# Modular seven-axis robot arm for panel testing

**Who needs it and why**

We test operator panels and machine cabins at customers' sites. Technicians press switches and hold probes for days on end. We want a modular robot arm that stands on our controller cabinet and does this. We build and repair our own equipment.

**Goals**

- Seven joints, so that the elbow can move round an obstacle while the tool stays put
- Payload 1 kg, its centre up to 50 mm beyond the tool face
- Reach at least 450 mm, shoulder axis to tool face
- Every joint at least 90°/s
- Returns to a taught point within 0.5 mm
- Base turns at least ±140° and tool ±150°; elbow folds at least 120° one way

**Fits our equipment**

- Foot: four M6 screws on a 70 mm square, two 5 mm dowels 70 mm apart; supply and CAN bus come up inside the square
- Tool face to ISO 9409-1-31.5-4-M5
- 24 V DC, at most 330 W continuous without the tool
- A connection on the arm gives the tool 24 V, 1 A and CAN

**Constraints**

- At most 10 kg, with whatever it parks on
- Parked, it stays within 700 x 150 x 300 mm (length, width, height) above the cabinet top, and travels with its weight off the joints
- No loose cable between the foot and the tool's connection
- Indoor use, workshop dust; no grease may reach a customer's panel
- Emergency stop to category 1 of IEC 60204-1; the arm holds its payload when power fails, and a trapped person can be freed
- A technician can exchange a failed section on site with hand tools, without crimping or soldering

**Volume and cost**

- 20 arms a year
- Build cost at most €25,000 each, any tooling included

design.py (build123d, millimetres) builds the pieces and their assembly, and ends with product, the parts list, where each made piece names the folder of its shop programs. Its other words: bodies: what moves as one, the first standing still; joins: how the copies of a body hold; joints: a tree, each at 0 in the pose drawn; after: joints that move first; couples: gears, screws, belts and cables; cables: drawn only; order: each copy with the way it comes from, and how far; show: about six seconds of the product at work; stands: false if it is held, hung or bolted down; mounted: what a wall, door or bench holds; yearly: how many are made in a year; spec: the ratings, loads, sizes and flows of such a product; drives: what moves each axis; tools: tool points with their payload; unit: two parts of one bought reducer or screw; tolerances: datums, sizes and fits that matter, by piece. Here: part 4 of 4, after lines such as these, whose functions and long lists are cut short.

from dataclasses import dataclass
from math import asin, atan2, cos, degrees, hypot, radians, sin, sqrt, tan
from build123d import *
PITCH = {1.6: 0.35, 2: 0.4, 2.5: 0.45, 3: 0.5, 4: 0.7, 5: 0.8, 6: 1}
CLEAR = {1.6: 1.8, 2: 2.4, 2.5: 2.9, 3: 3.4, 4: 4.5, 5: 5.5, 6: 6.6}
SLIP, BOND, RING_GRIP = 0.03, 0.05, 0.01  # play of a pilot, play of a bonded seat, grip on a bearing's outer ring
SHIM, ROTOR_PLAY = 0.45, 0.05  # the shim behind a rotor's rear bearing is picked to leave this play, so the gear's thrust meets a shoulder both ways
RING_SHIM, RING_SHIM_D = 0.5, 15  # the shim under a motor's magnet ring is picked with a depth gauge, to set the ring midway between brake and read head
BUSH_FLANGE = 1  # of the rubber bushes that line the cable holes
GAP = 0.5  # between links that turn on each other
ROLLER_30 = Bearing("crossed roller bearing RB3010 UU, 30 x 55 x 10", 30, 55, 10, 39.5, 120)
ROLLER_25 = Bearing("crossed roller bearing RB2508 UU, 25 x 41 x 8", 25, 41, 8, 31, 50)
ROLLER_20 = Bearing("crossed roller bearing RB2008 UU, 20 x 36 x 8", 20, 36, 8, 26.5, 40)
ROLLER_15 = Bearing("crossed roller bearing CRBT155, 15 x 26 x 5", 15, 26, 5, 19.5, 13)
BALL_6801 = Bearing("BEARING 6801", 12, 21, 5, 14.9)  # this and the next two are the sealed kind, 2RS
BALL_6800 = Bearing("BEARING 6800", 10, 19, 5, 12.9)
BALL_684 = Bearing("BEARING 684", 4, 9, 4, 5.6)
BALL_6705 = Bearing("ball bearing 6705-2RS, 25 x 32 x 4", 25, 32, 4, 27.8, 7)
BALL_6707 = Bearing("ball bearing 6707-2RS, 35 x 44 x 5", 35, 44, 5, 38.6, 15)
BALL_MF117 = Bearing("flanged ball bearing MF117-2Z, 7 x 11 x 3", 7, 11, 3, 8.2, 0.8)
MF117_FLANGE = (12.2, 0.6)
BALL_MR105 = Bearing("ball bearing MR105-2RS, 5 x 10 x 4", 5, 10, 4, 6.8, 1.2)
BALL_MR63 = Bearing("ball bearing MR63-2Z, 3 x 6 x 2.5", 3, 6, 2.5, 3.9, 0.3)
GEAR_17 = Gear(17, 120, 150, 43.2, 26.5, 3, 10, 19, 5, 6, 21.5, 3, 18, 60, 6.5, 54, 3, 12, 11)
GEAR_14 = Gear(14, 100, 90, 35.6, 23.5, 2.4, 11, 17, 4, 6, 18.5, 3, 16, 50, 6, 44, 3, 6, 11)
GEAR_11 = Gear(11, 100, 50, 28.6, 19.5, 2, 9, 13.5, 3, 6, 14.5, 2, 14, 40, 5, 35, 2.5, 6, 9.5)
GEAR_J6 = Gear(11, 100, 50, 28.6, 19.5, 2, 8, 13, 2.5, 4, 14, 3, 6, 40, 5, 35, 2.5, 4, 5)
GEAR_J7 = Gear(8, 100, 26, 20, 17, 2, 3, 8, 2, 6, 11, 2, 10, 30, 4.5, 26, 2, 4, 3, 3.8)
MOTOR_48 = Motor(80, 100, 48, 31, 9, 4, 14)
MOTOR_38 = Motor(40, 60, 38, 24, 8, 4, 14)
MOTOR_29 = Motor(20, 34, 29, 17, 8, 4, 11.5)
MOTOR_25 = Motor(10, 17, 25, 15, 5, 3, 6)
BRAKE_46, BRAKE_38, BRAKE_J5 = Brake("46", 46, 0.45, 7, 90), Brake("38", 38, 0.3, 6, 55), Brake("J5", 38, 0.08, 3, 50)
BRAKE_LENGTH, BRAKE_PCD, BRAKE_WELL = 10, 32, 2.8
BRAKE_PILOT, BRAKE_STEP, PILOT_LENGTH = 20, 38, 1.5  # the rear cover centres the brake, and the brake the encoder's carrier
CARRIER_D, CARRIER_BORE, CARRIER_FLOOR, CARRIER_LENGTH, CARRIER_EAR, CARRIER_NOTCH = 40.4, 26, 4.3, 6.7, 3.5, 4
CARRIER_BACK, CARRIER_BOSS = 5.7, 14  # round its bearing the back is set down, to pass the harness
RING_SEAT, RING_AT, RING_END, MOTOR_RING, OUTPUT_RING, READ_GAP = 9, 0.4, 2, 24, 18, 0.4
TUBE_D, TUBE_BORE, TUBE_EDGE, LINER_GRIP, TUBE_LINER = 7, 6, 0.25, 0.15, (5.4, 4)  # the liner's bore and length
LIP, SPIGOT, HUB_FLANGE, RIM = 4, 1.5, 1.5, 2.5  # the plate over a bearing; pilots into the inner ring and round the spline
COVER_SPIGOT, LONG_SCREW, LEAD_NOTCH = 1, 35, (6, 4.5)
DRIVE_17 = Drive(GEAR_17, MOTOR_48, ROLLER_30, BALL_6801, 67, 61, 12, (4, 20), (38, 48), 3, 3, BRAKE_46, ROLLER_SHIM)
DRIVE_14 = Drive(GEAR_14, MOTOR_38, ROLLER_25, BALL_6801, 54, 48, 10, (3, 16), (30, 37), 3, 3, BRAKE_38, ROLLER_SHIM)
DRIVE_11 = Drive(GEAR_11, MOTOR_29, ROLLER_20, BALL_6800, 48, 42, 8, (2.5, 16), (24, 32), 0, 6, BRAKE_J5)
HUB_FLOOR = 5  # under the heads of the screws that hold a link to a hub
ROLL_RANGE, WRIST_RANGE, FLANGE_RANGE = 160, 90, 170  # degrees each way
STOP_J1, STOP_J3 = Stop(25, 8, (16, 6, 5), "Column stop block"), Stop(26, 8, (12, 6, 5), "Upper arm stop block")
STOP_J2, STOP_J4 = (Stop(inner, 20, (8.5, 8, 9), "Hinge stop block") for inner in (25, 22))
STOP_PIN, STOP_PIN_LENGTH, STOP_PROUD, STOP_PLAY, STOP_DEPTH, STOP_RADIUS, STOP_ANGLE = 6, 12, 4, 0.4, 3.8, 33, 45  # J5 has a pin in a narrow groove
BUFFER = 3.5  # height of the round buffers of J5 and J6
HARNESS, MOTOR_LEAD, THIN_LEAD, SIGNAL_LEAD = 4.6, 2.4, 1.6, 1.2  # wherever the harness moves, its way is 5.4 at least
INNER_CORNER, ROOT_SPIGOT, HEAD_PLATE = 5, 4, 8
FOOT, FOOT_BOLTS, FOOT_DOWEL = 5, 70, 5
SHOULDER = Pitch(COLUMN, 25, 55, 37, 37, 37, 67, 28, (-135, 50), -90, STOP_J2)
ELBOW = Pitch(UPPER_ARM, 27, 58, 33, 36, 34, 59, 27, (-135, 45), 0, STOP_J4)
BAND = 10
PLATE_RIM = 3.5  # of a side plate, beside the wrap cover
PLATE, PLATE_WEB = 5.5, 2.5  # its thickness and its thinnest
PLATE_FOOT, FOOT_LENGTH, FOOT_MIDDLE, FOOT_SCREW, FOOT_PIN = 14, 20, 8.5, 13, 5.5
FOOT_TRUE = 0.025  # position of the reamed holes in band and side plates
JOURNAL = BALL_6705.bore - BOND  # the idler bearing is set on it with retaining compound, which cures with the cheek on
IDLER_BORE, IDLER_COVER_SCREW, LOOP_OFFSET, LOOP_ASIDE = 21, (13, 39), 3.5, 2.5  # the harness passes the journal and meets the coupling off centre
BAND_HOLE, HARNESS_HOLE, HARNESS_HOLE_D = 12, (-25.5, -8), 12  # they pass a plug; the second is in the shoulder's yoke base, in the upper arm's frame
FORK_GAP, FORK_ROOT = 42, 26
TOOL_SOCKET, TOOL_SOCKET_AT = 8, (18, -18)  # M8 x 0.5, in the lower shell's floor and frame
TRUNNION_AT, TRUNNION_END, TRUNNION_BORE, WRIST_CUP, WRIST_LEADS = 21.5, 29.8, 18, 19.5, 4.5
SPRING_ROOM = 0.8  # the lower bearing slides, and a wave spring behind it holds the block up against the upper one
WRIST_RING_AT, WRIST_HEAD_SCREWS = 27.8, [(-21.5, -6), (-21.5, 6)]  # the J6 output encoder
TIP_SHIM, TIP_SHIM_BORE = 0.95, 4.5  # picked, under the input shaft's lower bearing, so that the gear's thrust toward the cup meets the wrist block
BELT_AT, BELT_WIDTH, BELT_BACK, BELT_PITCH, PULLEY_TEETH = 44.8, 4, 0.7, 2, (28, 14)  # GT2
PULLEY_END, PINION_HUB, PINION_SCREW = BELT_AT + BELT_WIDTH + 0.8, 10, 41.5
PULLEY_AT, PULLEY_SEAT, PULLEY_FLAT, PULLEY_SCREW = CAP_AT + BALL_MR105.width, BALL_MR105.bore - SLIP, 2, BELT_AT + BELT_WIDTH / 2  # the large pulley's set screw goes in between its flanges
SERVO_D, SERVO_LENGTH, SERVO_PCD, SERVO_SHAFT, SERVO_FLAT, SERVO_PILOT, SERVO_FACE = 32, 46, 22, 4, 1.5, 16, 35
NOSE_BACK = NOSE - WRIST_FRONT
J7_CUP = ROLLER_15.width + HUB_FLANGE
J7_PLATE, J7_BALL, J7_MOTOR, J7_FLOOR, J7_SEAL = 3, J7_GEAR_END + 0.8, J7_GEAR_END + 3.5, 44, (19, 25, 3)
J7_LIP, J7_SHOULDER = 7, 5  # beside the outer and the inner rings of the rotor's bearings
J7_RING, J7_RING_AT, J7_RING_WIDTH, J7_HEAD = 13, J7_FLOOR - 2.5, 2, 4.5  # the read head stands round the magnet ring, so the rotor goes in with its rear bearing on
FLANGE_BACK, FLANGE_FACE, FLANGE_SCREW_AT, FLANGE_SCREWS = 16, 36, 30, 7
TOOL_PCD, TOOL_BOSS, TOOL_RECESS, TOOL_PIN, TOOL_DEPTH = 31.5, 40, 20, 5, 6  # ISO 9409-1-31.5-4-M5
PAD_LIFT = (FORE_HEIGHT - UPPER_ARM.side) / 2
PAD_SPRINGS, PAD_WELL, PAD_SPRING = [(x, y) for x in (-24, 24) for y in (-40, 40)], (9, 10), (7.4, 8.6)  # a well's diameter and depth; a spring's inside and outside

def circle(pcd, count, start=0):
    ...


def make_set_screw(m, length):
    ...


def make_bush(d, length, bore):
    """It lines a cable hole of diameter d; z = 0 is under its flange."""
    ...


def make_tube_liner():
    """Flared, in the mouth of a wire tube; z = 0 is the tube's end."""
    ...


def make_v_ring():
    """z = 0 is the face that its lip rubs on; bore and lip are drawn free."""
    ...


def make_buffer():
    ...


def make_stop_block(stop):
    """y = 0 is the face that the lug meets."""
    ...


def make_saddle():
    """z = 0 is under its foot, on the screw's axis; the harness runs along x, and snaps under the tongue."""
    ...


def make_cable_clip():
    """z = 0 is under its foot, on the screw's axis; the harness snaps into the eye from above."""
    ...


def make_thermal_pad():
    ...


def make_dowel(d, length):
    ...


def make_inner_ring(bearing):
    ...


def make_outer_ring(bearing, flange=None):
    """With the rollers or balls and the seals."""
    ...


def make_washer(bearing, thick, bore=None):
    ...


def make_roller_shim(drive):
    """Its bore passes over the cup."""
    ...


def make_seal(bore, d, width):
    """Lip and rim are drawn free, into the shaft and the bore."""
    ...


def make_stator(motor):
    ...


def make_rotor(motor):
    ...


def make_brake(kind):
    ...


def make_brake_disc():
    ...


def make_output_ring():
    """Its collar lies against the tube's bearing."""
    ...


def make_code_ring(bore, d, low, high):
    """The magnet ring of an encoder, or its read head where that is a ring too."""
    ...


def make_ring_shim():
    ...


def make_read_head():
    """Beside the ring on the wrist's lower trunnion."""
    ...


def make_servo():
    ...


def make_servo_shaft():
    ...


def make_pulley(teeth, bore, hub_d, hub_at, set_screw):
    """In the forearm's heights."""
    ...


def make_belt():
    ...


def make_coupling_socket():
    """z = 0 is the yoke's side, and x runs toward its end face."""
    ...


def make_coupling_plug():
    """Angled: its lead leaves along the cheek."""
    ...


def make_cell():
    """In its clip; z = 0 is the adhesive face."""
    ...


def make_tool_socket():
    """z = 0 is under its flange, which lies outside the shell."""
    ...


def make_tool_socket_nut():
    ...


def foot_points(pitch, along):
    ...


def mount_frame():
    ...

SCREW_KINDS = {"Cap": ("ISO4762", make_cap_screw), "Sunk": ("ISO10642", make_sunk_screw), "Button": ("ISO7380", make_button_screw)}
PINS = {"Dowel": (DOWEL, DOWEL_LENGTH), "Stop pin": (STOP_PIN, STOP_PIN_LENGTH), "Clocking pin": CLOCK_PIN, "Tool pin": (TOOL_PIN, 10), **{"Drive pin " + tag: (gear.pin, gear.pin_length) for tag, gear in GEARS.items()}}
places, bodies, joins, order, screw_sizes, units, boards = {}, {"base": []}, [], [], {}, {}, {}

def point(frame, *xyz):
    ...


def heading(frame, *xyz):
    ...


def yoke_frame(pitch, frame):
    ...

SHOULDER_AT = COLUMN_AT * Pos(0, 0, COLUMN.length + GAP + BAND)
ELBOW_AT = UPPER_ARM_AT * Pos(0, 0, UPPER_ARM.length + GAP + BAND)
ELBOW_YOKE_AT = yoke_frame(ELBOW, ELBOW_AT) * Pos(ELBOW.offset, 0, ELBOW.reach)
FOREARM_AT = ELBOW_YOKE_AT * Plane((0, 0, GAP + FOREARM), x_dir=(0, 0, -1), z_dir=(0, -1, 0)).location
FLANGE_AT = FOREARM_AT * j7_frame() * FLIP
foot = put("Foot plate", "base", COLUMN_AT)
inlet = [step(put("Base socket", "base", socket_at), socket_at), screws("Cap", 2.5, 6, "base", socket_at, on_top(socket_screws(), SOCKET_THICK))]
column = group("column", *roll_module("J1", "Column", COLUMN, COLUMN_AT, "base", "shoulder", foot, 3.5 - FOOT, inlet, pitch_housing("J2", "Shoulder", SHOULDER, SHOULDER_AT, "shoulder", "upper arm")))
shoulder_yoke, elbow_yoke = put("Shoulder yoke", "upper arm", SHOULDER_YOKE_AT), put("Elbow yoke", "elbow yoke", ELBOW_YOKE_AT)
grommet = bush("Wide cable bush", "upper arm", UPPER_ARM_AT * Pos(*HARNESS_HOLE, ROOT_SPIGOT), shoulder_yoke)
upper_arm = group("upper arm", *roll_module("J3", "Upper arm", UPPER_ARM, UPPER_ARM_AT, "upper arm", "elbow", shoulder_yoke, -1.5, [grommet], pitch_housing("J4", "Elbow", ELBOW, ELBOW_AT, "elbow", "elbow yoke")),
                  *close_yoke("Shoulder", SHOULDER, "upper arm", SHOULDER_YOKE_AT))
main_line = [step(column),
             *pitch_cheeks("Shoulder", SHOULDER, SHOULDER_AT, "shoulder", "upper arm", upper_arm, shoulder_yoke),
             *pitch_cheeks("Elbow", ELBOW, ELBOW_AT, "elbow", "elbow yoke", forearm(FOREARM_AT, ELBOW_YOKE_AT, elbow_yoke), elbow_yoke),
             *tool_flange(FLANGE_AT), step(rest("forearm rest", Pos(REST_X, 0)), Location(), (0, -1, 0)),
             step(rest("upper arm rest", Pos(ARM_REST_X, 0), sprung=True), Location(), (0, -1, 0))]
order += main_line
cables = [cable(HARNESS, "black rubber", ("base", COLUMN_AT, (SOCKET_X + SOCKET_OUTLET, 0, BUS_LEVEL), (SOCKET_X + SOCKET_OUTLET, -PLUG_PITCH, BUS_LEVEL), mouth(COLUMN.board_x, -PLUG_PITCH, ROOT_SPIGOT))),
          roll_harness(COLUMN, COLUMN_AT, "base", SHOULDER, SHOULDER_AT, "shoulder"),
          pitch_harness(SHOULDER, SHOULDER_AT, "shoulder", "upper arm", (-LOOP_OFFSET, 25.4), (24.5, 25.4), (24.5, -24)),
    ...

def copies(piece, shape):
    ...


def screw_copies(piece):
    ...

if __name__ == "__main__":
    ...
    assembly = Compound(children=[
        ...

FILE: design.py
        *copies("Stator 48", make_stator(MOTOR_48)),  # Stator 48
        *copies("Rotor 48", make_rotor(MOTOR_48)),  # Rotor 48
        *copies("Stator 38", make_stator(MOTOR_38)),  # Stator 38
        *copies("Rotor 38", make_rotor(MOTOR_38)),  # Rotor 38
        *copies("Stator 29", make_stator(MOTOR_29)),  # Stator 29
        *copies("Rotor 29", make_rotor(MOTOR_29)),  # Rotor 29
        *copies("Stator 25", make_stator(MOTOR_25)),  # Stator 25
        *copies("Rotor 25", make_rotor(MOTOR_25)),  # Rotor 25
        *copies("Crossed roller bearing 17 inner ring", make_inner_ring(ROLLER_30)),  # Crossed roller bearing 17 inner ring
        *copies("Crossed roller bearing 17 outer ring", make_outer_ring(ROLLER_30)),  # Crossed roller bearing 17 outer ring
        *copies("Crossed roller bearing 14 inner ring", make_inner_ring(ROLLER_25)),  # Crossed roller bearing 14 inner ring
        *copies("Crossed roller bearing 14 outer ring", make_outer_ring(ROLLER_25)),  # Crossed roller bearing 14 outer ring
        *copies("Crossed roller bearing 11 inner ring", make_inner_ring(ROLLER_20)),  # Crossed roller bearing 11 inner ring
        *copies("Crossed roller bearing 11 outer ring", make_outer_ring(ROLLER_20)),  # Crossed roller bearing 11 outer ring
        *copies("Crossed roller bearing 8 inner ring", make_inner_ring(ROLLER_15)),  # Crossed roller bearing 8 inner ring
        *copies("Crossed roller bearing 8 outer ring", make_outer_ring(ROLLER_15)),  # Crossed roller bearing 8 outer ring
        *copies("Bearing 6801 inner ring", make_inner_ring(BALL_6801)),  # Bearing 6801 inner ring
        *copies("Bearing 6801 outer ring", make_outer_ring(BALL_6801)),  # Bearing 6801 outer ring
        *copies("Bearing 6800 inner ring", make_inner_ring(BALL_6800)),  # Bearing 6800 inner ring
        *copies("Bearing 6800 outer ring", make_outer_ring(BALL_6800)),  # Bearing 6800 outer ring
        *copies("Bearing 684 inner ring", make_inner_ring(BALL_684)),  # Bearing 684 inner ring
        *copies("Bearing 684 outer ring", make_outer_ring(BALL_684)),  # Bearing 684 outer ring
        *copies("Bearing 6705 inner ring", make_inner_ring(BALL_6705)),  # Bearing 6705 inner ring
        *copies("Bearing 6705 outer ring", make_outer_ring(BALL_6705)),  # Bearing 6705 outer ring
        *copies("Bearing 6707 inner ring", make_inner_ring(BALL_6707)),  # Bearing 6707 inner ring
        *copies("Bearing 6707 outer ring", make_outer_ring(BALL_6707)),  # Bearing 6707 outer ring
        *copies("Bearing MF117 inner ring", make_inner_ring(BALL_MF117)),  # Bearing MF117 inner ring
        *copies("Bearing MF117 outer ring", make_outer_ring(BALL_MF117, MF117_FLANGE)),  # Bearing MF117 outer ring
        *copies("Bearing MR105 inner ring", make_inner_ring(BALL_MR105)),  # Bearing MR105 inner ring
        *copies("Bearing MR105 outer ring", make_outer_ring(BALL_MR105)),  # Bearing MR105 outer ring
        *copies("Bearing MR63 inner ring", make_inner_ring(BALL_MR63)),  # Bearing MR63 inner ring
        *copies("Bearing MR63 outer ring", make_outer_ring(BALL_MR63)),  # Bearing MR63 outer ring
        *copies("Seal 17", make_seal(*DRIVE_17.seal, LIP)),  # Seal 17
        *copies("Seal 14", make_seal(*DRIVE_14.seal, LIP)),  # Seal 14
        *copies("Seal 11", make_seal(*DRIVE_11.seal, LIP)),  # Seal 11
        *copies("Seal 8", make_seal(*J7_SEAL)),  # Seal 8
        *copies("V-ring", make_v_ring()),  # V-ring
        *copies("Roller shim 17", make_roller_shim(DRIVE_17)),  # Roller shim 17
        *copies("Roller shim 14", make_roller_shim(DRIVE_14)),  # Roller shim 14
        *copies("Shim 6801", make_washer(BALL_6801, SHIM)),  # Shim 6801
        *copies("Shim 6800", make_washer(BALL_6800, SHIM)),  # Shim 6800
        *copies("Shim 684", make_washer(BALL_684, SHIM)),  # Shim 684
        *copies("Shim MR63", make_washer(BALL_MR63, TIP_SHIM, TIP_SHIM_BORE)),  # Shim MR63
        *copies("Ring shim", make_ring_shim()),  # Ring shim
        *copies("Wave spring 6705", make_washer(BALL_6705, SPRING_ROOM)),  # Wave spring 6705
        *copies("Brake 46", make_brake(BRAKE_46)),  # Brake 46
        *copies("Brake disc 46", make_brake_disc()),  # Brake disc 46
        *copies("Brake 38", make_brake(BRAKE_38)),  # Brake 38
        *copies("Brake disc 38", make_brake_disc()),  # Brake disc 38
        *copies("Brake J5", make_brake(BRAKE_J5)),  # Brake J5
        *copies("Brake disc J5", make_brake_disc()),  # Brake disc J5
        *copies("Encoder head", make_code_ring(OUTPUT_RING + 2 * READ_GAP, CARRIER_BORE - BOND, RING_END + READ_GAP, CARRIER_FLOOR)),  # Encoder head
        *copies("Motor encoder ring", make_code_ring(RING_SEAT + SLIP, MOTOR_RING, RING_AT, RING_END)),  # Motor encoder ring
        *copies("Output encoder ring", make_output_ring()),  # Output encoder ring
        *copies("J6 encoder head", make_read_head()),  # J6 encoder head
        *copies("J6 encoder ring", make_code_ring(BALL_6705.bore + BOND, 31, WRIST_RING_AT, TRUNNION_END)),  # J6 encoder ring
        *copies("J7 encoder head", make_code_ring(J7_RING + 2 * READ_GAP, MOTOR_25.d - 1.4 - BOND, J7_FLOOR - J7_HEAD, J7_FLOOR)),  # J7 encoder head
        *copies("J7 encoder ring", make_code_ring(J7_SHOULDER + BOND, J7_RING, J7_RING_AT, J7_RING_AT + J7_RING_WIDTH)),  # J7 encoder ring
        *copies("J6 servo motor", make_servo()),  # J6 servo motor
        *copies("J6 servo shaft", make_servo_shaft()),  # J6 servo shaft
        *copies("Gear pulley", make_pulley(PULLEY_TEETH[0], BALL_MR105.bore, 6.5, PULLEY_AT, PULLEY_SCREW)),  # Gear pulley
        *copies("Motor pulley", make_pulley(PULLEY_TEETH[1], SERVO_SHAFT + SLIP, PINION_HUB, SERVO_FACE + 4, PINION_SCREW)),  # Motor pulley
        *copies("Belt", make_belt()),  # Belt
        *copies("Set screw", make_set_screw(3, 3)),  # Set screw
        *copies("Thermal pad", make_thermal_pad()),  # Thermal pad
        *copies("Long cable bush", make_bush(TUBE_D, HUB_FLOOR + GAP + LIP + SPIGOT, 5.6)),  # Long cable bush
        *copies("Band bush", make_bush(BAND_HOLE, HUB_FLOOR + GAP + LIP + SPIGOT, 8)),  # Band bush
        *copies("Journal bush", make_bush(IDLER_BORE, PLATE_WEB + GAP + BALL_6705.width - BUSH_FLANGE, 19.6)),  # Journal bush
        *copies("Short cable bush", make_bush(TUBE_D, 5, 5.6)),  # Short cable bush
        *copies("Wide cable bush", make_bush(HARNESS_HOLE_D, ROOT_SPIGOT + 0.5, 10.6)),  # Wide cable bush
        *copies("Tube liner", make_tube_liner()),  # Tube liner
        *copies("Cable clip", make_cable_clip()),  # Cable clip
        *copies("Cable saddle", make_saddle()),  # Cable saddle
        *copies("Coupling socket", make_coupling_socket()),  # Coupling socket
        *copies("Coupling plug", make_coupling_plug()),  # Coupling plug
        *copies("Tool socket", make_tool_socket()),  # Tool socket
        *copies("Tool socket nut", make_tool_socket_nut()),  # Tool socket nut
        *copies("Back-up cell", make_cell()),  # Back-up cell
        *copies("Stop buffer", make_buffer()),  # Stop buffer
        *copies("Column stop block", make_stop_block(STOP_J1)),  # Column stop block
        *copies("Upper arm stop block", make_stop_block(STOP_J3)),  # Upper arm stop block
        *copies("Hinge stop block", make_stop_block(STOP_J2)),  # Hinge stop block
        *copies("Dowel", make_dowel(*PINS["Dowel"])),  # Dowel
        *copies("Stop pin", make_dowel(*PINS["Stop pin"])),  # Stop pin
        *copies("Clocking pin", make_dowel(*PINS["Clocking pin"])),  # Clocking pin
        *copies("Tool pin", make_dowel(*PINS["Tool pin"])),  # Tool pin
        *copies("Drive pin 17", make_dowel(*PINS["Drive pin 17"])),  # Drive pin 17
        *copies("Drive pin 14", make_dowel(*PINS["Drive pin 14"])),  # Drive pin 14
        *copies("Drive pin 11", make_dowel(*PINS["Drive pin 11"])),  # Drive pin 11
        *copies("Drive pin J6", make_dowel(*PINS["Drive pin J6"])),  # Drive pin J6
        *copies("Drive pin 8", make_dowel(*PINS["Drive pin 8"])),  # Drive pin 8
        *screw_copies("Button screw M2.5x6"),  # Button screw M2.5x6
        *screw_copies("Cap screw M1.6x6"),  # Cap screw M1.6x6
        *screw_copies("Cap screw M2x3"),  # Cap screw M2x3
        *screw_copies("Cap screw M2x4"),  # Cap screw M2x4
        *screw_copies("Cap screw M2x5"),  # Cap screw M2x5
        *screw_copies("Cap screw M2x6"),  # Cap screw M2x6
        *screw_copies("Cap screw M2x8"),  # Cap screw M2x8
        *screw_copies("Cap screw M2x10"),  # Cap screw M2x10
        *screw_copies("Cap screw M2x20"),  # Cap screw M2x20
        *screw_copies("Cap screw M2.5x6"),  # Cap screw M2.5x6
        *screw_copies("Cap screw M2.5x8"),  # Cap screw M2.5x8
        *screw_copies("Cap screw M2.5x16"),  # Cap screw M2.5x16
        *screw_copies("Cap screw M2.5x35"),  # Cap screw M2.5x35
        *screw_copies("Cap screw M3x8"),  # Cap screw M3x8
        *screw_copies("Cap screw M3x10"),  # Cap screw M3x10
        *screw_copies("Cap screw M3x12"),  # Cap screw M3x12
        *screw_copies("Cap screw M3x16"),  # Cap screw M3x16
        *screw_copies("Cap screw M3x35"),  # Cap screw M3x35
        *screw_copies("Cap screw M4x10"),  # Cap screw M4x10
        *screw_copies("Cap screw M4x12"),  # Cap screw M4x12
        *screw_copies("Cap screw M4x20"),  # Cap screw M4x20
        *screw_copies("Cap screw M5x12"),  # Cap screw M5x12
        *screw_copies("Sunk screw M2x6"),  # Sunk screw M2x6
        *screw_copies("Sunk screw M2x12"),  # Sunk screw M2x12
        *screw_copies("Sunk screw M2.5x8"),  # Sunk screw M2.5x8
        *screw_copies("Sunk screw M2.5x10"),  # Sunk screw M2.5x10
        *screw_copies("Sunk screw M2.5x12"),  # Sunk screw M2.5x12
        *screw_copies("Sunk screw M3x10"),  # Sunk screw M3x10
        *screw_copies("Sunk screw M6x20"),  # Sunk screw M6x20
    ])


# ================================================================ product
ALLOY, HARD_ALLOY, SHEET, SHAFT_STEEL = "aluminium 6061-T6", "aluminium 7075-T6", "aluminium 5052-H32", "alloy steel 42CrMo4"
SILVER, BLUE = "aluminium", "#1479b8 anodised aluminium"


def made(names, finish, material=ALLOY, **more):
    return {name: {"folder": name.lower().replace(" ", "_"), "material": material, "finish": finish, **more} for name in names}


def bought(name, grams, finish="steel", material="steel", **more):
    return {"bought": name, "grams": grams, "finish": finish, "material": material, **more}


def bought_bearing(piece, kind):
    return {f"{piece} {part} ring": bought(kind.name, round(share * kind.grams, 1)) if kind.grams else {"bought": kind.name} for part, share in (("inner", 0.35), ("outer", 0.65))}


def bought_gear(tag, gear):
    """Each set is ordered with its own interfaces."""
    name = (f"strain wave gear set, size {gear.size}, {gear.ratio}:1; cup with pilot {gear.pilot}, {gear.cup_screws} holes {CLEAR[gear.cup_screw]} on {gear.cup_pcd} and 2 pin holes {gear.pin} on {gear.pin_pcd}; "
            f"spline with {gear.screws} holes on {gear.spline_pcd}; wave generator bored {gear.bore} H7")
    return {f"{piece} {tag}": bought(name, round(share * gear.grams)) for piece, share in (("Circular spline", 0.42), ("Flexspline", 0.2), ("Wave generator", 0.38))}


def bought_motor(motor):
    name = f"frameless brushless servo motor {motor.d} x {motor.stack}, 24 V {motor.watts} W"
    return {f"Stator {motor.d}": bought(name, round(0.8 * motor.grams), "copper"), f"Rotor {motor.d}": bought(name, round(0.2 * motor.grams), "blackened steel")}


def bought_brake(kind):
    name = f"spring-applied brake 24 V {kind.watts} W, {kind.torque} N m, {BRAKE_LENGTH} long within 0.1"
    threads = [{"male": False, "d": 2, "pitch": PITCH[2], "from": [x, y, BRAKE_LENGTH], "to": [x, y, BRAKE_LENGTH - 4.5]} for x, y in circle(BRAKE_PCD, 3, 60)]
    return {f"Brake {kind.name}": bought(name, kind.grams, "blackened steel", threads=threads), f"Brake disc {kind.name}": bought(name, 8)}


def bought_seal(tag, seal, width):
    return {f"Seal {tag}": bought(f"rotary shaft seal G {seal[0]} x {seal[1]} x {width}", round(seal[0] / 10), "black rubber", "rubber NBR")}


def held(features, datums=None):
    return {"general": "ISO 2768-mK", **({"datums": datums} if datums else {}), "features": features}


def dowel_holes(points, position=0.016):
    return [{"at": list(at), "size": "H7", "position": position} for at in points]


def true_to(position, *at):
    return {"at": list(at), "position": position}


def placed(band, *at):
    return {"at": list(at), "place": band}


def ground(d, z):
    return {"at": [d / 2, 0, z], "size": "js5"}


def drive_tolerances(drive):
    """With the brake and the bearings, these faces hold a cartridge's length within 0.4, and the motor's magnet ring within 0.35 before it is shimmed."""
    gear, ball, n, rim = drive.gear, drive.ball, drive.size, drive.waist / 2 - 1
    seated = [placed(0.05, 0, drive.mount_pcd / 2, drive.housing_at)] if drive.shim else []
    return {f"Gear housing {n}": held([placed(0.05, gear.spline_pcd / 2, 0, drive.spline_at), *seated], [[drive.roller.d / 2 - 1, 0, drive.shoulder], [drive.roller.seat / 2, 0, 4]]),
            f"Motor housing {n}": held([placed(0.05, -rim, 0, drive.cover_at + COVER_SPIGOT), placed(0.05, ball.d / 2 - 0.8, 0, drive.ball_at)], [[gear.spline_pcd / 2, 0, drive.gear_end], [gear.spline_d / 2, 0, drive.gear_end - 1]]),
            f"Rear cover {n}": held([placed(0.05, rim, 0, drive.back)], [[rim, 0, drive.cover_at + COVER_SPIGOT], [drive.motor.d / 2, 0, drive.cover_at + 0.7]]),
            f"Rotor shaft {n}": held([ground(gear.wave_seat, drive.shaft_at + 3), placed(0.05, -RING_SEAT / 2 - 0.15, 0, drive.encoder_at + RING_AT - RING_SHIM)],
                                     [[ball.bore / 2 + 0.6, 0, drive.ball_at + ball.width], [ball.bore / 2, 0, drive.ball_at + 2]])}


def pitch_tolerances(link, pitch, yoke_pins=()):
    """Pilot and journal are held to the feet and their dowels, and the cheeks are pinned to the yoke on the arm; the widths together stay within the idler bearing's float."""
    feet, under, wide = dowel_holes([(x, 2, -FOOT_MIDDLE) for x in pitch.foot_dowels], FOOT_TRUE), [0, 0, -PLATE_RIM - 1], pitch.half + GAP
    pins = lambda z: [(x, y, z) for x, y in pitch.drive.gear.pin_points]
    return {f"{link} band": held([*dowel_holes(pins(-BAND - GAP - LIP)), *dowel_holes([*((x, y, -2) for x, y in foot_points(pitch, pitch.foot_dowels[:1])), (*pitch.below.zero_point, 2 - BAND)], FOOT_TRUE)]),
            f"{link} drive cheek": held(dowel_holes([*pins(-GAP - LIP), point(pitch.cheek_zero, 0, 0, 2)])),
            f"{link} drive plate": held([*feet, *dowel_holes([point(pitch.plate_zero, 0, 0, -2)], FOOT_TRUE), true_to(0.03, pitch.drive.d / 2 - pitch.ahead, pitch.height, -LIP - 0.6), placed(0.05, 1.5 + pitch.drive.seal[1] / 2 - pitch.ahead, pitch.height, -LIP)], [under]),
            f"{link} idler plate": held([*feet, {**true_to(0.03, JOURNAL / 2 + pitch.ahead, pitch.height, GAP + 2), "size": "h7"}, placed(0.05, BALL_6705.bore / 2 + 0.5 + pitch.ahead, pitch.height, GAP)], [under]),
            f"{link} yoke": held([*(placed(0.05, 28, s * wide, -4) for s in (-1, 1)), *dowel_holes((y, x, GAP + LIP) for x, y in yoke_pins)])}


def axis(name, on, moves, frame, way, travel=None):
    return {"name": name, "type": "hinge", "on": on, "moves": moves, "at": point(frame, 0, 0, 0), "axis": heading(frame, *way), **({"range": list(travel)} if travel else {})}


# Name, links, a frame on the axis and the axis in it, range, the link that carries the motor, gear, rated and peak N m, degrees a second.
# No torque is more than its motor gives through a gear that passes 70%
AXES = [("J1", "base", "shoulder", SHOULDER_AT * Pos(0, 0, -BAND), (0, 0, 1), (-ROLL_RANGE, ROLL_RANGE), "base", GEAR_17, 15, 45, 90),
        ("J2", "shoulder", "upper arm", yoke_frame(SHOULDER, SHOULDER_AT), (0, 1, 0), [a - SHOULDER.pose for a in SHOULDER.range], "shoulder", GEAR_17, 24, 45, 90),
        ("J3", "upper arm", "elbow", ELBOW_AT * Pos(0, 0, -BAND), (0, 0, 1), (-ROLL_RANGE, ROLL_RANGE), "upper arm", GEAR_14, 10, 28, 120),
        ("J4", "elbow", "elbow yoke", yoke_frame(ELBOW, ELBOW_AT), (0, 1, 0), ELBOW.range, "elbow", GEAR_14, 10, 28, 120),
        ("J5", "elbow yoke", "forearm", ELBOW_YOKE_AT, (0, 0, 1), (-ROLL_RANGE, ROLL_RANGE), "forearm", GEAR_11, 4, 11, 150),
        ("J6", "forearm", "wrist", FOREARM_AT, (0, 0, 1), (-WRIST_RANGE, WRIST_RANGE), "forearm", GEAR_J6, 3, 8, 150),
        ("J7", "wrist", "flange", FLANGE_AT, (0, 0, 1), (-FLANGE_RANGE, FLANGE_RANGE), "wrist", GEAR_J7, 1.5, 3.5, 180)]
# The arm turns off the rests before J2 goes below level, and lifts off them before the links that lie on them turn
AFTER = {"J2": {"J1": 90}, **{name: {"J2": 45} for name in ("J3", "J4", "J5")}}
WAVE_BODY = {name: "J6 input" if name == "J6" else name + " rotor" for name, *_ in AXES}
BRIGHT_SCREWS = ("Sunk screw M2.5x8", "Sunk screw M2x6", "Button screw M2.5x6", "Cap screw M2x8")  # in the shells and covers
SERVO_NAME = "flat brushless servo motor 32 mm, 24 V 15 W, 25 mN m, with encoder and spring-applied brake 2.4 W, 0.04 N m"

product = {
    "name": "Modular seven-axis robot arm",
    "yearly": 20,
    "pieces": {
        **made(["Foot plate", "Shoulder band", "Elbow band", "Shoulder yoke", "Elbow yoke", "Wrist block", "Wrist nose", "Tool flange", "Flange cover"], BLUE),
        **made([f"{link} {role} cover" for link in ("Shoulder", "Elbow") for role in ("drive", "idler")], BLUE),
        **made(["Shoulder wrap cover", "Elbow wrap cover"], BLUE, SHEET, flexible=True),
        **made([f"{link} {piece}" for link in ("Column", "Upper arm") for piece in ("strut", "head plate", "shell")], SILVER),
        **made([f"{link} {role} {piece}" for link in ("Shoulder", "Elbow") for role in ("drive", "idler") for piece in ("plate", "cheek")], SILVER),
        **made(["Shoulder yoke lid", "Elbow yoke lid"], SILVER, SHEET),
        **made(["Rating plate"], "polished aluminium", SHEET),
        **made(["Forearm bulkhead", "Fork bridge", "Upper fork plate", "Lower fork plate", "Upper shell", "Lower shell", "Gear cap", "Motor mount", "Bearing ring", "Motor plate", "Rest post", "Rest plate"], SILVER),
        **made([f"{piece} {n}" for n in (17, 14, 11) for piece in ("Motor housing", "Rear cover")] + ["Encoder carrier"], SILVER),
        **made([f"{piece} {n}" for n in (17, 14, 11) for piece in ("Gear housing", "Output hub")] + ["Wrist hub"], SILVER, HARD_ALLOY),
        **made([f"Rotor shaft {n}" for n in (17, 14, 11)] + ["Input shaft", "Wrist shaft"], "blackened steel", SHAFT_STEEL),
        **made([f"Wire tube {n}" for n in (17, 14, 11)], "stainless steel", "stainless steel 304"),
        **made(["Rest pad"], "white plastic", "acetal (POM)"),
        **made(["Driver board"], "green plastic", "FR4"),
        **made([stop.piece for stop in (STOP_J1, STOP_J3, STOP_J2)], "black rubber", "TPU"),  # 60 Shore D
        **bought_gear(17, GEAR_17), **bought_gear(14, GEAR_14), **bought_gear(11, GEAR_11), **bought_gear("J6", GEAR_J6), **bought_gear(8, GEAR_J7),
        **bought_motor(MOTOR_48), **bought_motor(MOTOR_38), **bought_motor(MOTOR_29), **bought_motor(MOTOR_25),
        **bought_bearing("Crossed roller bearing 17", ROLLER_30), **bought_bearing("Crossed roller bearing 14", ROLLER_25),
        **bought_bearing("Crossed roller bearing 11", ROLLER_20), **bought_bearing("Crossed roller bearing 8", ROLLER_15),
        **bought_bearing("Bearing 6801", BALL_6801), **bought_bearing("Bearing 6800", BALL_6800), **bought_bearing("Bearing 684", BALL_684),
        **bought_bearing("Bearing 6705", BALL_6705), **bought_bearing("Bearing 6707", BALL_6707), **bought_bearing("Bearing MF117", BALL_MF117),
        **bought_bearing("Bearing MR105", BALL_MR105), **bought_bearing("Bearing MR63", BALL_MR63),
        **bought_seal(17, DRIVE_17.seal, LIP), **bought_seal(14, DRIVE_14.seal, LIP), **bought_seal(11, DRIVE_11.seal, LIP), **bought_seal(8, J7_SEAL, J7_SEAL[2]),
        **bought_brake(BRAKE_46), **bought_brake(BRAKE_38), **bought_brake(BRAKE_J5),
        **{f"Roller shim {drive.size}": bought(f"bearing shim for a {drive.roller.d} bore, {drive.gear.room:g} inside, from a set of 0.4 to 0.7 in steps of 0.01", grams, material="spring steel")
           for drive, grams in ((DRIVE_17, 2.9), (DRIVE_14, 0.7))},
        **{f"Shim {ball.name[-4:]}": bought(f"bearing shim for a {ball.d} bore, from a set of 0.2 to 0.7", 0.4, material="spring steel") for ball in (BALL_6801, BALL_6800)},
        "Shim 684": bought(f"bearing shim for a {BALL_684.d} bore, from a set of 0.2 to 0.7", 0.1, material="spring steel"),
        "Shim MR63": bought(f"bearing shim for a {BALL_MR63.d} bore, from a set of 0.7 to 1.2", 0.1, material="spring steel"),
        "Ring shim": bought(f"shim ring DIN 988, {RING_SEAT} x {RING_SHIM_D}, from a set of 0.1 to 1", 0.4, material="spring steel"),
        "Wave spring 6705": bought(f"wave spring for a {BALL_6705.d} bore, 2.4 high when free, 80 N at {SPRING_ROOM}", 0.5, material="spring steel"),
        "V-ring": bought("V-ring shaft seal V-7A", 0.1, "black rubber", "rubber FKM"),
        "Pad spring": bought(f"compression spring, wire 0.6, {PAD_SPRING[1]} outside, 20 long when free, 4.8 N at {PAD_WELL[1] + PAD_LIFT:g}", 0.4, material="spring steel"),
        "Encoder head": bought("dual absolute magnetic encoder 19 bit, shielded read head", 2, "black plastic", "PBT-GF30"),
        "Motor encoder ring": bought(f"absolute encoder magnet ring 9 x 24, on a steel back, bored {RING_SEAT + SLIP} for bonding", 4.5, "blackened steel"),
        "Output encoder ring": bought(f"absolute encoder magnet ring 7 x 18, bored {TUBE_D + SLIP} for bonding", 1.8, "blackened steel"),
        "J6 encoder head": bought("absolute magnetic encoder 17 bit, read head", 1, "black plastic", "PBT-GF30"),
        "J6 encoder ring": bought(f"absolute encoder magnet ring 25 x 31, bored {BALL_6705.bore + BOND} for bonding", 4, "blackened steel"),
        "J7 encoder head": bought("multi-turn absolute magnetic encoder, battery-backed, read head", 2, "black plastic", "PBT-GF30"),
        "J7 encoder ring": bought(f"absolute encoder magnet ring 5 x 13, bored {J7_SHOULDER + BOND} for bonding", 1.5, "blackened steel"),
        "Back-up cell": bought("encoder back-up battery 3.6 V 1.2 Ah, with diode, lead and plug, in a self-adhesive clip", 12, "black plastic", "PVC"),
        "J6 servo motor": bought(SERVO_NAME, 130, "blackened steel", threads=[{"male": False, "d": 2.5, "pitch": PITCH[2.5], "from": [x, y, 0], "to": [x, y, -5.5]} for x, y in circle(SERVO_PCD, 3, 60)]),
        "J6 servo shaft": bought(SERVO_NAME, 4),
        "Gear pulley": bought("GT2 timing pulley, 28 teeth, bore 5, tapped for a set screw", 4, SILVER, "aluminium",
                              threads=[{"male": False, "d": 3, "pitch": PITCH[3], "from": [8, 0, PULLEY_SCREW], "to": [BALL_MR105.bore / 2, 0, PULLEY_SCREW]}]),
        "Motor pulley": bought("GT2 timing pulley, 14 teeth, bore 4", 1.7, SILVER, "aluminium",
                               threads=[{"male": False, "d": 3, "pitch": PITCH[3], "from": [PINION_HUB / 2, 0, PINION_SCREW], "to": [SERVO_SHAFT / 2, 0, PINION_SCREW]}]),
        "Set screw": {"bought": "ISO4026 M3x3"},
        "Thermal pad": bought("self-adhesive silicone thermal pad, 6 W/mK, 3.5 thick", 3, "grey rubber", "silicone"),
        "Long cable bush": bought("rubber sleeve grommet, 7 x 11", 0.2, "black rubber", "rubber EPDM"),
        "Short cable bush": bought("rubber sleeve grommet, 7 x 5", 0.1, "black rubber", "rubber EPDM"),
        "Wide cable bush": bought("rubber sleeve grommet, 12 x 4.5", 0.15, "black rubber", "rubber EPDM"),
        "Band bush": bought("slit rubber sleeve grommet, 12 x 11", 0.8, "black rubber", "rubber EPDM"),
        "Journal bush": bought("rubber sleeve grommet, 21 x 6", 0.5, "black rubber", "rubber EPDM"),
        "Tube liner": bought(f"flared PTFE liner {TUBE_LINER[0]} x {TUBE_BORE} x {TUBE_LINER[1]}", 0.1, "white plastic", "PTFE"),
        "Cable saddle": bought(f"spring steel half saddle for a {HARNESS} mm cable", 0.3, material="spring steel"),
        "Stop buffer": bought(f"polyurethane buffer, 60 Shore D, {STOP_PIN} x {BUFFER}", 0.1, "black rubber", "TPU"),
        "Cable clip": bought(f"stand-off cable clip, nylon, for a {HARNESS} mm cable", 0.4, "black plastic", "PA6"),
        "Belt": bought("GT2 toothed belt, 2 mm pitch, 162 long, 4 wide", 1, "black rubber", "rubber CR"),
        "Base socket": bought("flanged panel socket, 6 poles, 25 A", 12, "black plastic", "PA6-GF30"),
        "Bus socket": bought("board socket XT30PW-M, 2 poles, 15 A", 1.2, "yellow plastic", "PA6"),
        "Bus plug": bought("cable plug XT30U-F, 2 poles, 15 A", 1, "yellow plastic", "PA6"),
        "Motor socket": bought("board socket Micro-Fit 43650-0300, 3 poles, 8.5 A", 0.7, "black plastic", "PA6"),
        "Motor plug": bought("cable plug Micro-Fit 43645-0300, 3 poles, 8.5 A", 0.7, "black plastic", "PA6"),
        "Coupling socket": bought("flanged cable socket, keyed, 2 poles of 15 A and 4 of 2 A", 3, "black plastic", "PA6-GF30"),
        "Coupling plug": bought("angled cable plug, keyed, 2 poles of 15 A and 4 of 2 A", 2.5, "black plastic", "PA6-GF30"),
        "Tool socket": bought("panel socket M8, 4 poles, 3 A", 3, "nickel", "brass", threads=[{"male": True, "d": TOOL_SOCKET, "pitch": 0.5, "from": [0, 0, 0], "to": [0, 0, -6.5]}]),
        "Tool socket nut": bought("panel nut M8 x 0.5", 0.8, "nickel", "brass", threads=[{"male": False, "d": TOOL_SOCKET, "pitch": 0.5, "from": [0, 0, 0], "to": [0, 0, 2.5]}]),
        **{piece: bought(f"hardened dowel pin ISO 8734, {d} m6 x {length}", round(0.0062 * d * d * length, 1)) if piece.startswith(("Drive", "Clocking")) else {"bought": f"ISO2338 {d}x{length}"} for piece, (d, length) in PINS.items()},
        **{piece: {"bought": f"{SCREW_KINDS[kind][0]} M{m}x{length}", **({"finish": "stainless steel"} if piece in BRIGHT_SCREWS else {})} for piece, (kind, m, length) in screw_sizes.items()},
    },
    "bodies": bodies,
    "joins": joins,
    "joints": [*({**axis(name, on, moves, frame, way, travel), **({"after": AFTER[name]} if name in AFTER else {})} for name, on, moves, frame, way, travel, *_ in AXES),
               *(axis(WAVE_BODY[name], carrier, WAVE_BODY[name], frame, way) for name, _, _, frame, way, _, carrier, *_ in AXES),
               axis("J6 rotor", "forearm", "J6 rotor", FOREARM_AT * mount_frame(), (0, 0, 1))],
    "couples": [*({"follows": WAVE_BODY[name], "drive": name, "ratio": -gear.ratio if carrier == on else gear.ratio, "between": [units[name]["wave"], units[name]["cup"]], "unit": True}
                  for name, on, _, _, _, _, carrier, gear, *_ in AXES),
                {"follows": "J6 rotor", "drive": "J6 input", "between": ["Motor pulley-1", "Gear pulley-1"], "belt": "Belt-1"}],
    "drives": [{"joint": name, "by": [units[name]["stator"], units[name]["rotor"]], "rated": rated, "peak": peak, "speed": speed, "brake": name != "J7"}
               for name, *_, gear, rated, peak, speed in AXES],
    "tools": [{"on": "Tool flange-1", "at": point(FLANGE_AT, 0, 0, FLANGE_FACE), "payload_kg": 1}],  # the payload's centre may stand 50 beyond this face
    "cables": cables,
    "order": order,
    "show": [{"move": {"J2": 55, "J6": 30}, "seconds": 1.2},
             {"move": {"J1": 45, "J2": 65, "J3": 90, "J4": -85, "J6": 50, "J7": 90}, "seconds": 1.4},
             {"move": {"J1": -50, "J2": 45, "J3": 70, "J4": -60, "J5": 90, "J6": -45, "J7": -90}, "seconds": 1.6},
             {"move": {"J1": 0, "J2": 30, "J3": 0, "J4": 0, "J5": 0, "J6": 0, "J7": 0}, "seconds": 1.2},
             {"move": {"J2": 0}, "seconds": 0.8}],

    "tolerances": {**pitch_tolerances("Shoulder", SHOULDER), **pitch_tolerances("Elbow", ELBOW, GEAR_11.pin_points), **drive_tolerances(DRIVE_17), **drive_tolerances(DRIVE_14), **drive_tolerances(DRIVE_11),
                   "Encoder carrier": held([placed(0.05, -10, 0, CARRIER_FLOOR), placed(0.05, -10, 0, CARRIER_BACK)], [[0, BRAKE_PCD / 2, 0], [0, (BRAKE_STEP + SLIP) / 2, -0.7]]),
                   "Input shaft": held([ground(GEAR_J6.wave_seat, WRIST_CUP + GEAR_J6.wave_end - 2)]), "Wrist shaft": held([ground(GEAR_J7.wave_seat, J7_CUP + GEAR_J7.wave_end - 2)]),
                   **{hub: held(dowel_holes((x, y, 4) for x, y in gear.pin_points)) for hub, gear in (("Output hub 17", GEAR_17), ("Output hub 14", GEAR_14), ("Output hub 11", GEAR_11), ("Wrist hub", GEAR_J7))},
                   # J6: the spring's room is held within 0.2. Each second seat is cut after turning over, clocked in on the first
                   "Fork bridge": held([placed(0.03, 0, s * FORK_GAP / 2, 1) for s in (-1, 1)]),
                   "Upper fork plate": held([true_to(0.025, GEAR_J6.spline_d / 2, 0, WRIST_CUP + GEAR_J6.spline_at - FORK_GAP / 2 + 1), placed(0.03, BALL_6707.d / 2 - 0.7, 0, TRUNNION_AT + BALL_6707.width - FORK_GAP / 2)],
                                            [[30, 0, 0], [BALL_6707.seat / 2, 0, 3]]),
                   "Lower fork plate": held([placed(0.03, BALL_6705.d / 2 - 0.7, 0, TRUNNION_AT + BALL_6705.width + SPRING_ROOM - FORK_GAP / 2)], [[30, 0, 0], [BALL_6705.sliding_seat / 2, 0, 3]]),
                   "Wrist block": held([true_to(0.025, 0, BALL_6705.bore / 2, -TRUNNION_AT - 2), placed(0.03, 0, BALL_6705.bore / 2 + 0.5, -TRUNNION_AT), *dowel_holes((y, x, WRIST_CUP - 2) for x, y in GEAR_J6.pin_points)],
                                       [[0, BALL_6707.bore / 2 + 0.6, TRUNNION_AT], [0, BALL_6707.bore / 2, TRUNNION_AT + 2]]),
                   "Wrist nose": held([true_to(0.025, GEAR_J7.spline_d / 2, 0, J7_CUP + GEAR_J7.spline_at + 1)], [[0, 19, NOSE_BACK], [ROLLER_15.seat / 2, 0, 2]]),
                   "together": [*([wall, plate] for wall in ("Fork bridge", "Forearm bulkhead") for plate in ("Upper fork plate", "Lower fork plate")),
                                *([f"{link} yoke", f"{link} {role} cheek"] for link in ("Shoulder", "Elbow") for role in ("drive", "idler"))]},
    "stands": False,
    "mounted": ["Foot plate-1", "Rest post-1", "Rest post-2", "Rest post-3", "Rest post-4"],  # by M6 screws up through the cabinet's top
    "spec": {"grams": 9000, "volts": 24, "watts": 330, "mates": [["Tool flange-1", f"PCD {TOOL_PCD}"], ["Foot plate-1", f"holes {FOOT_BOLTS}"]]},
}
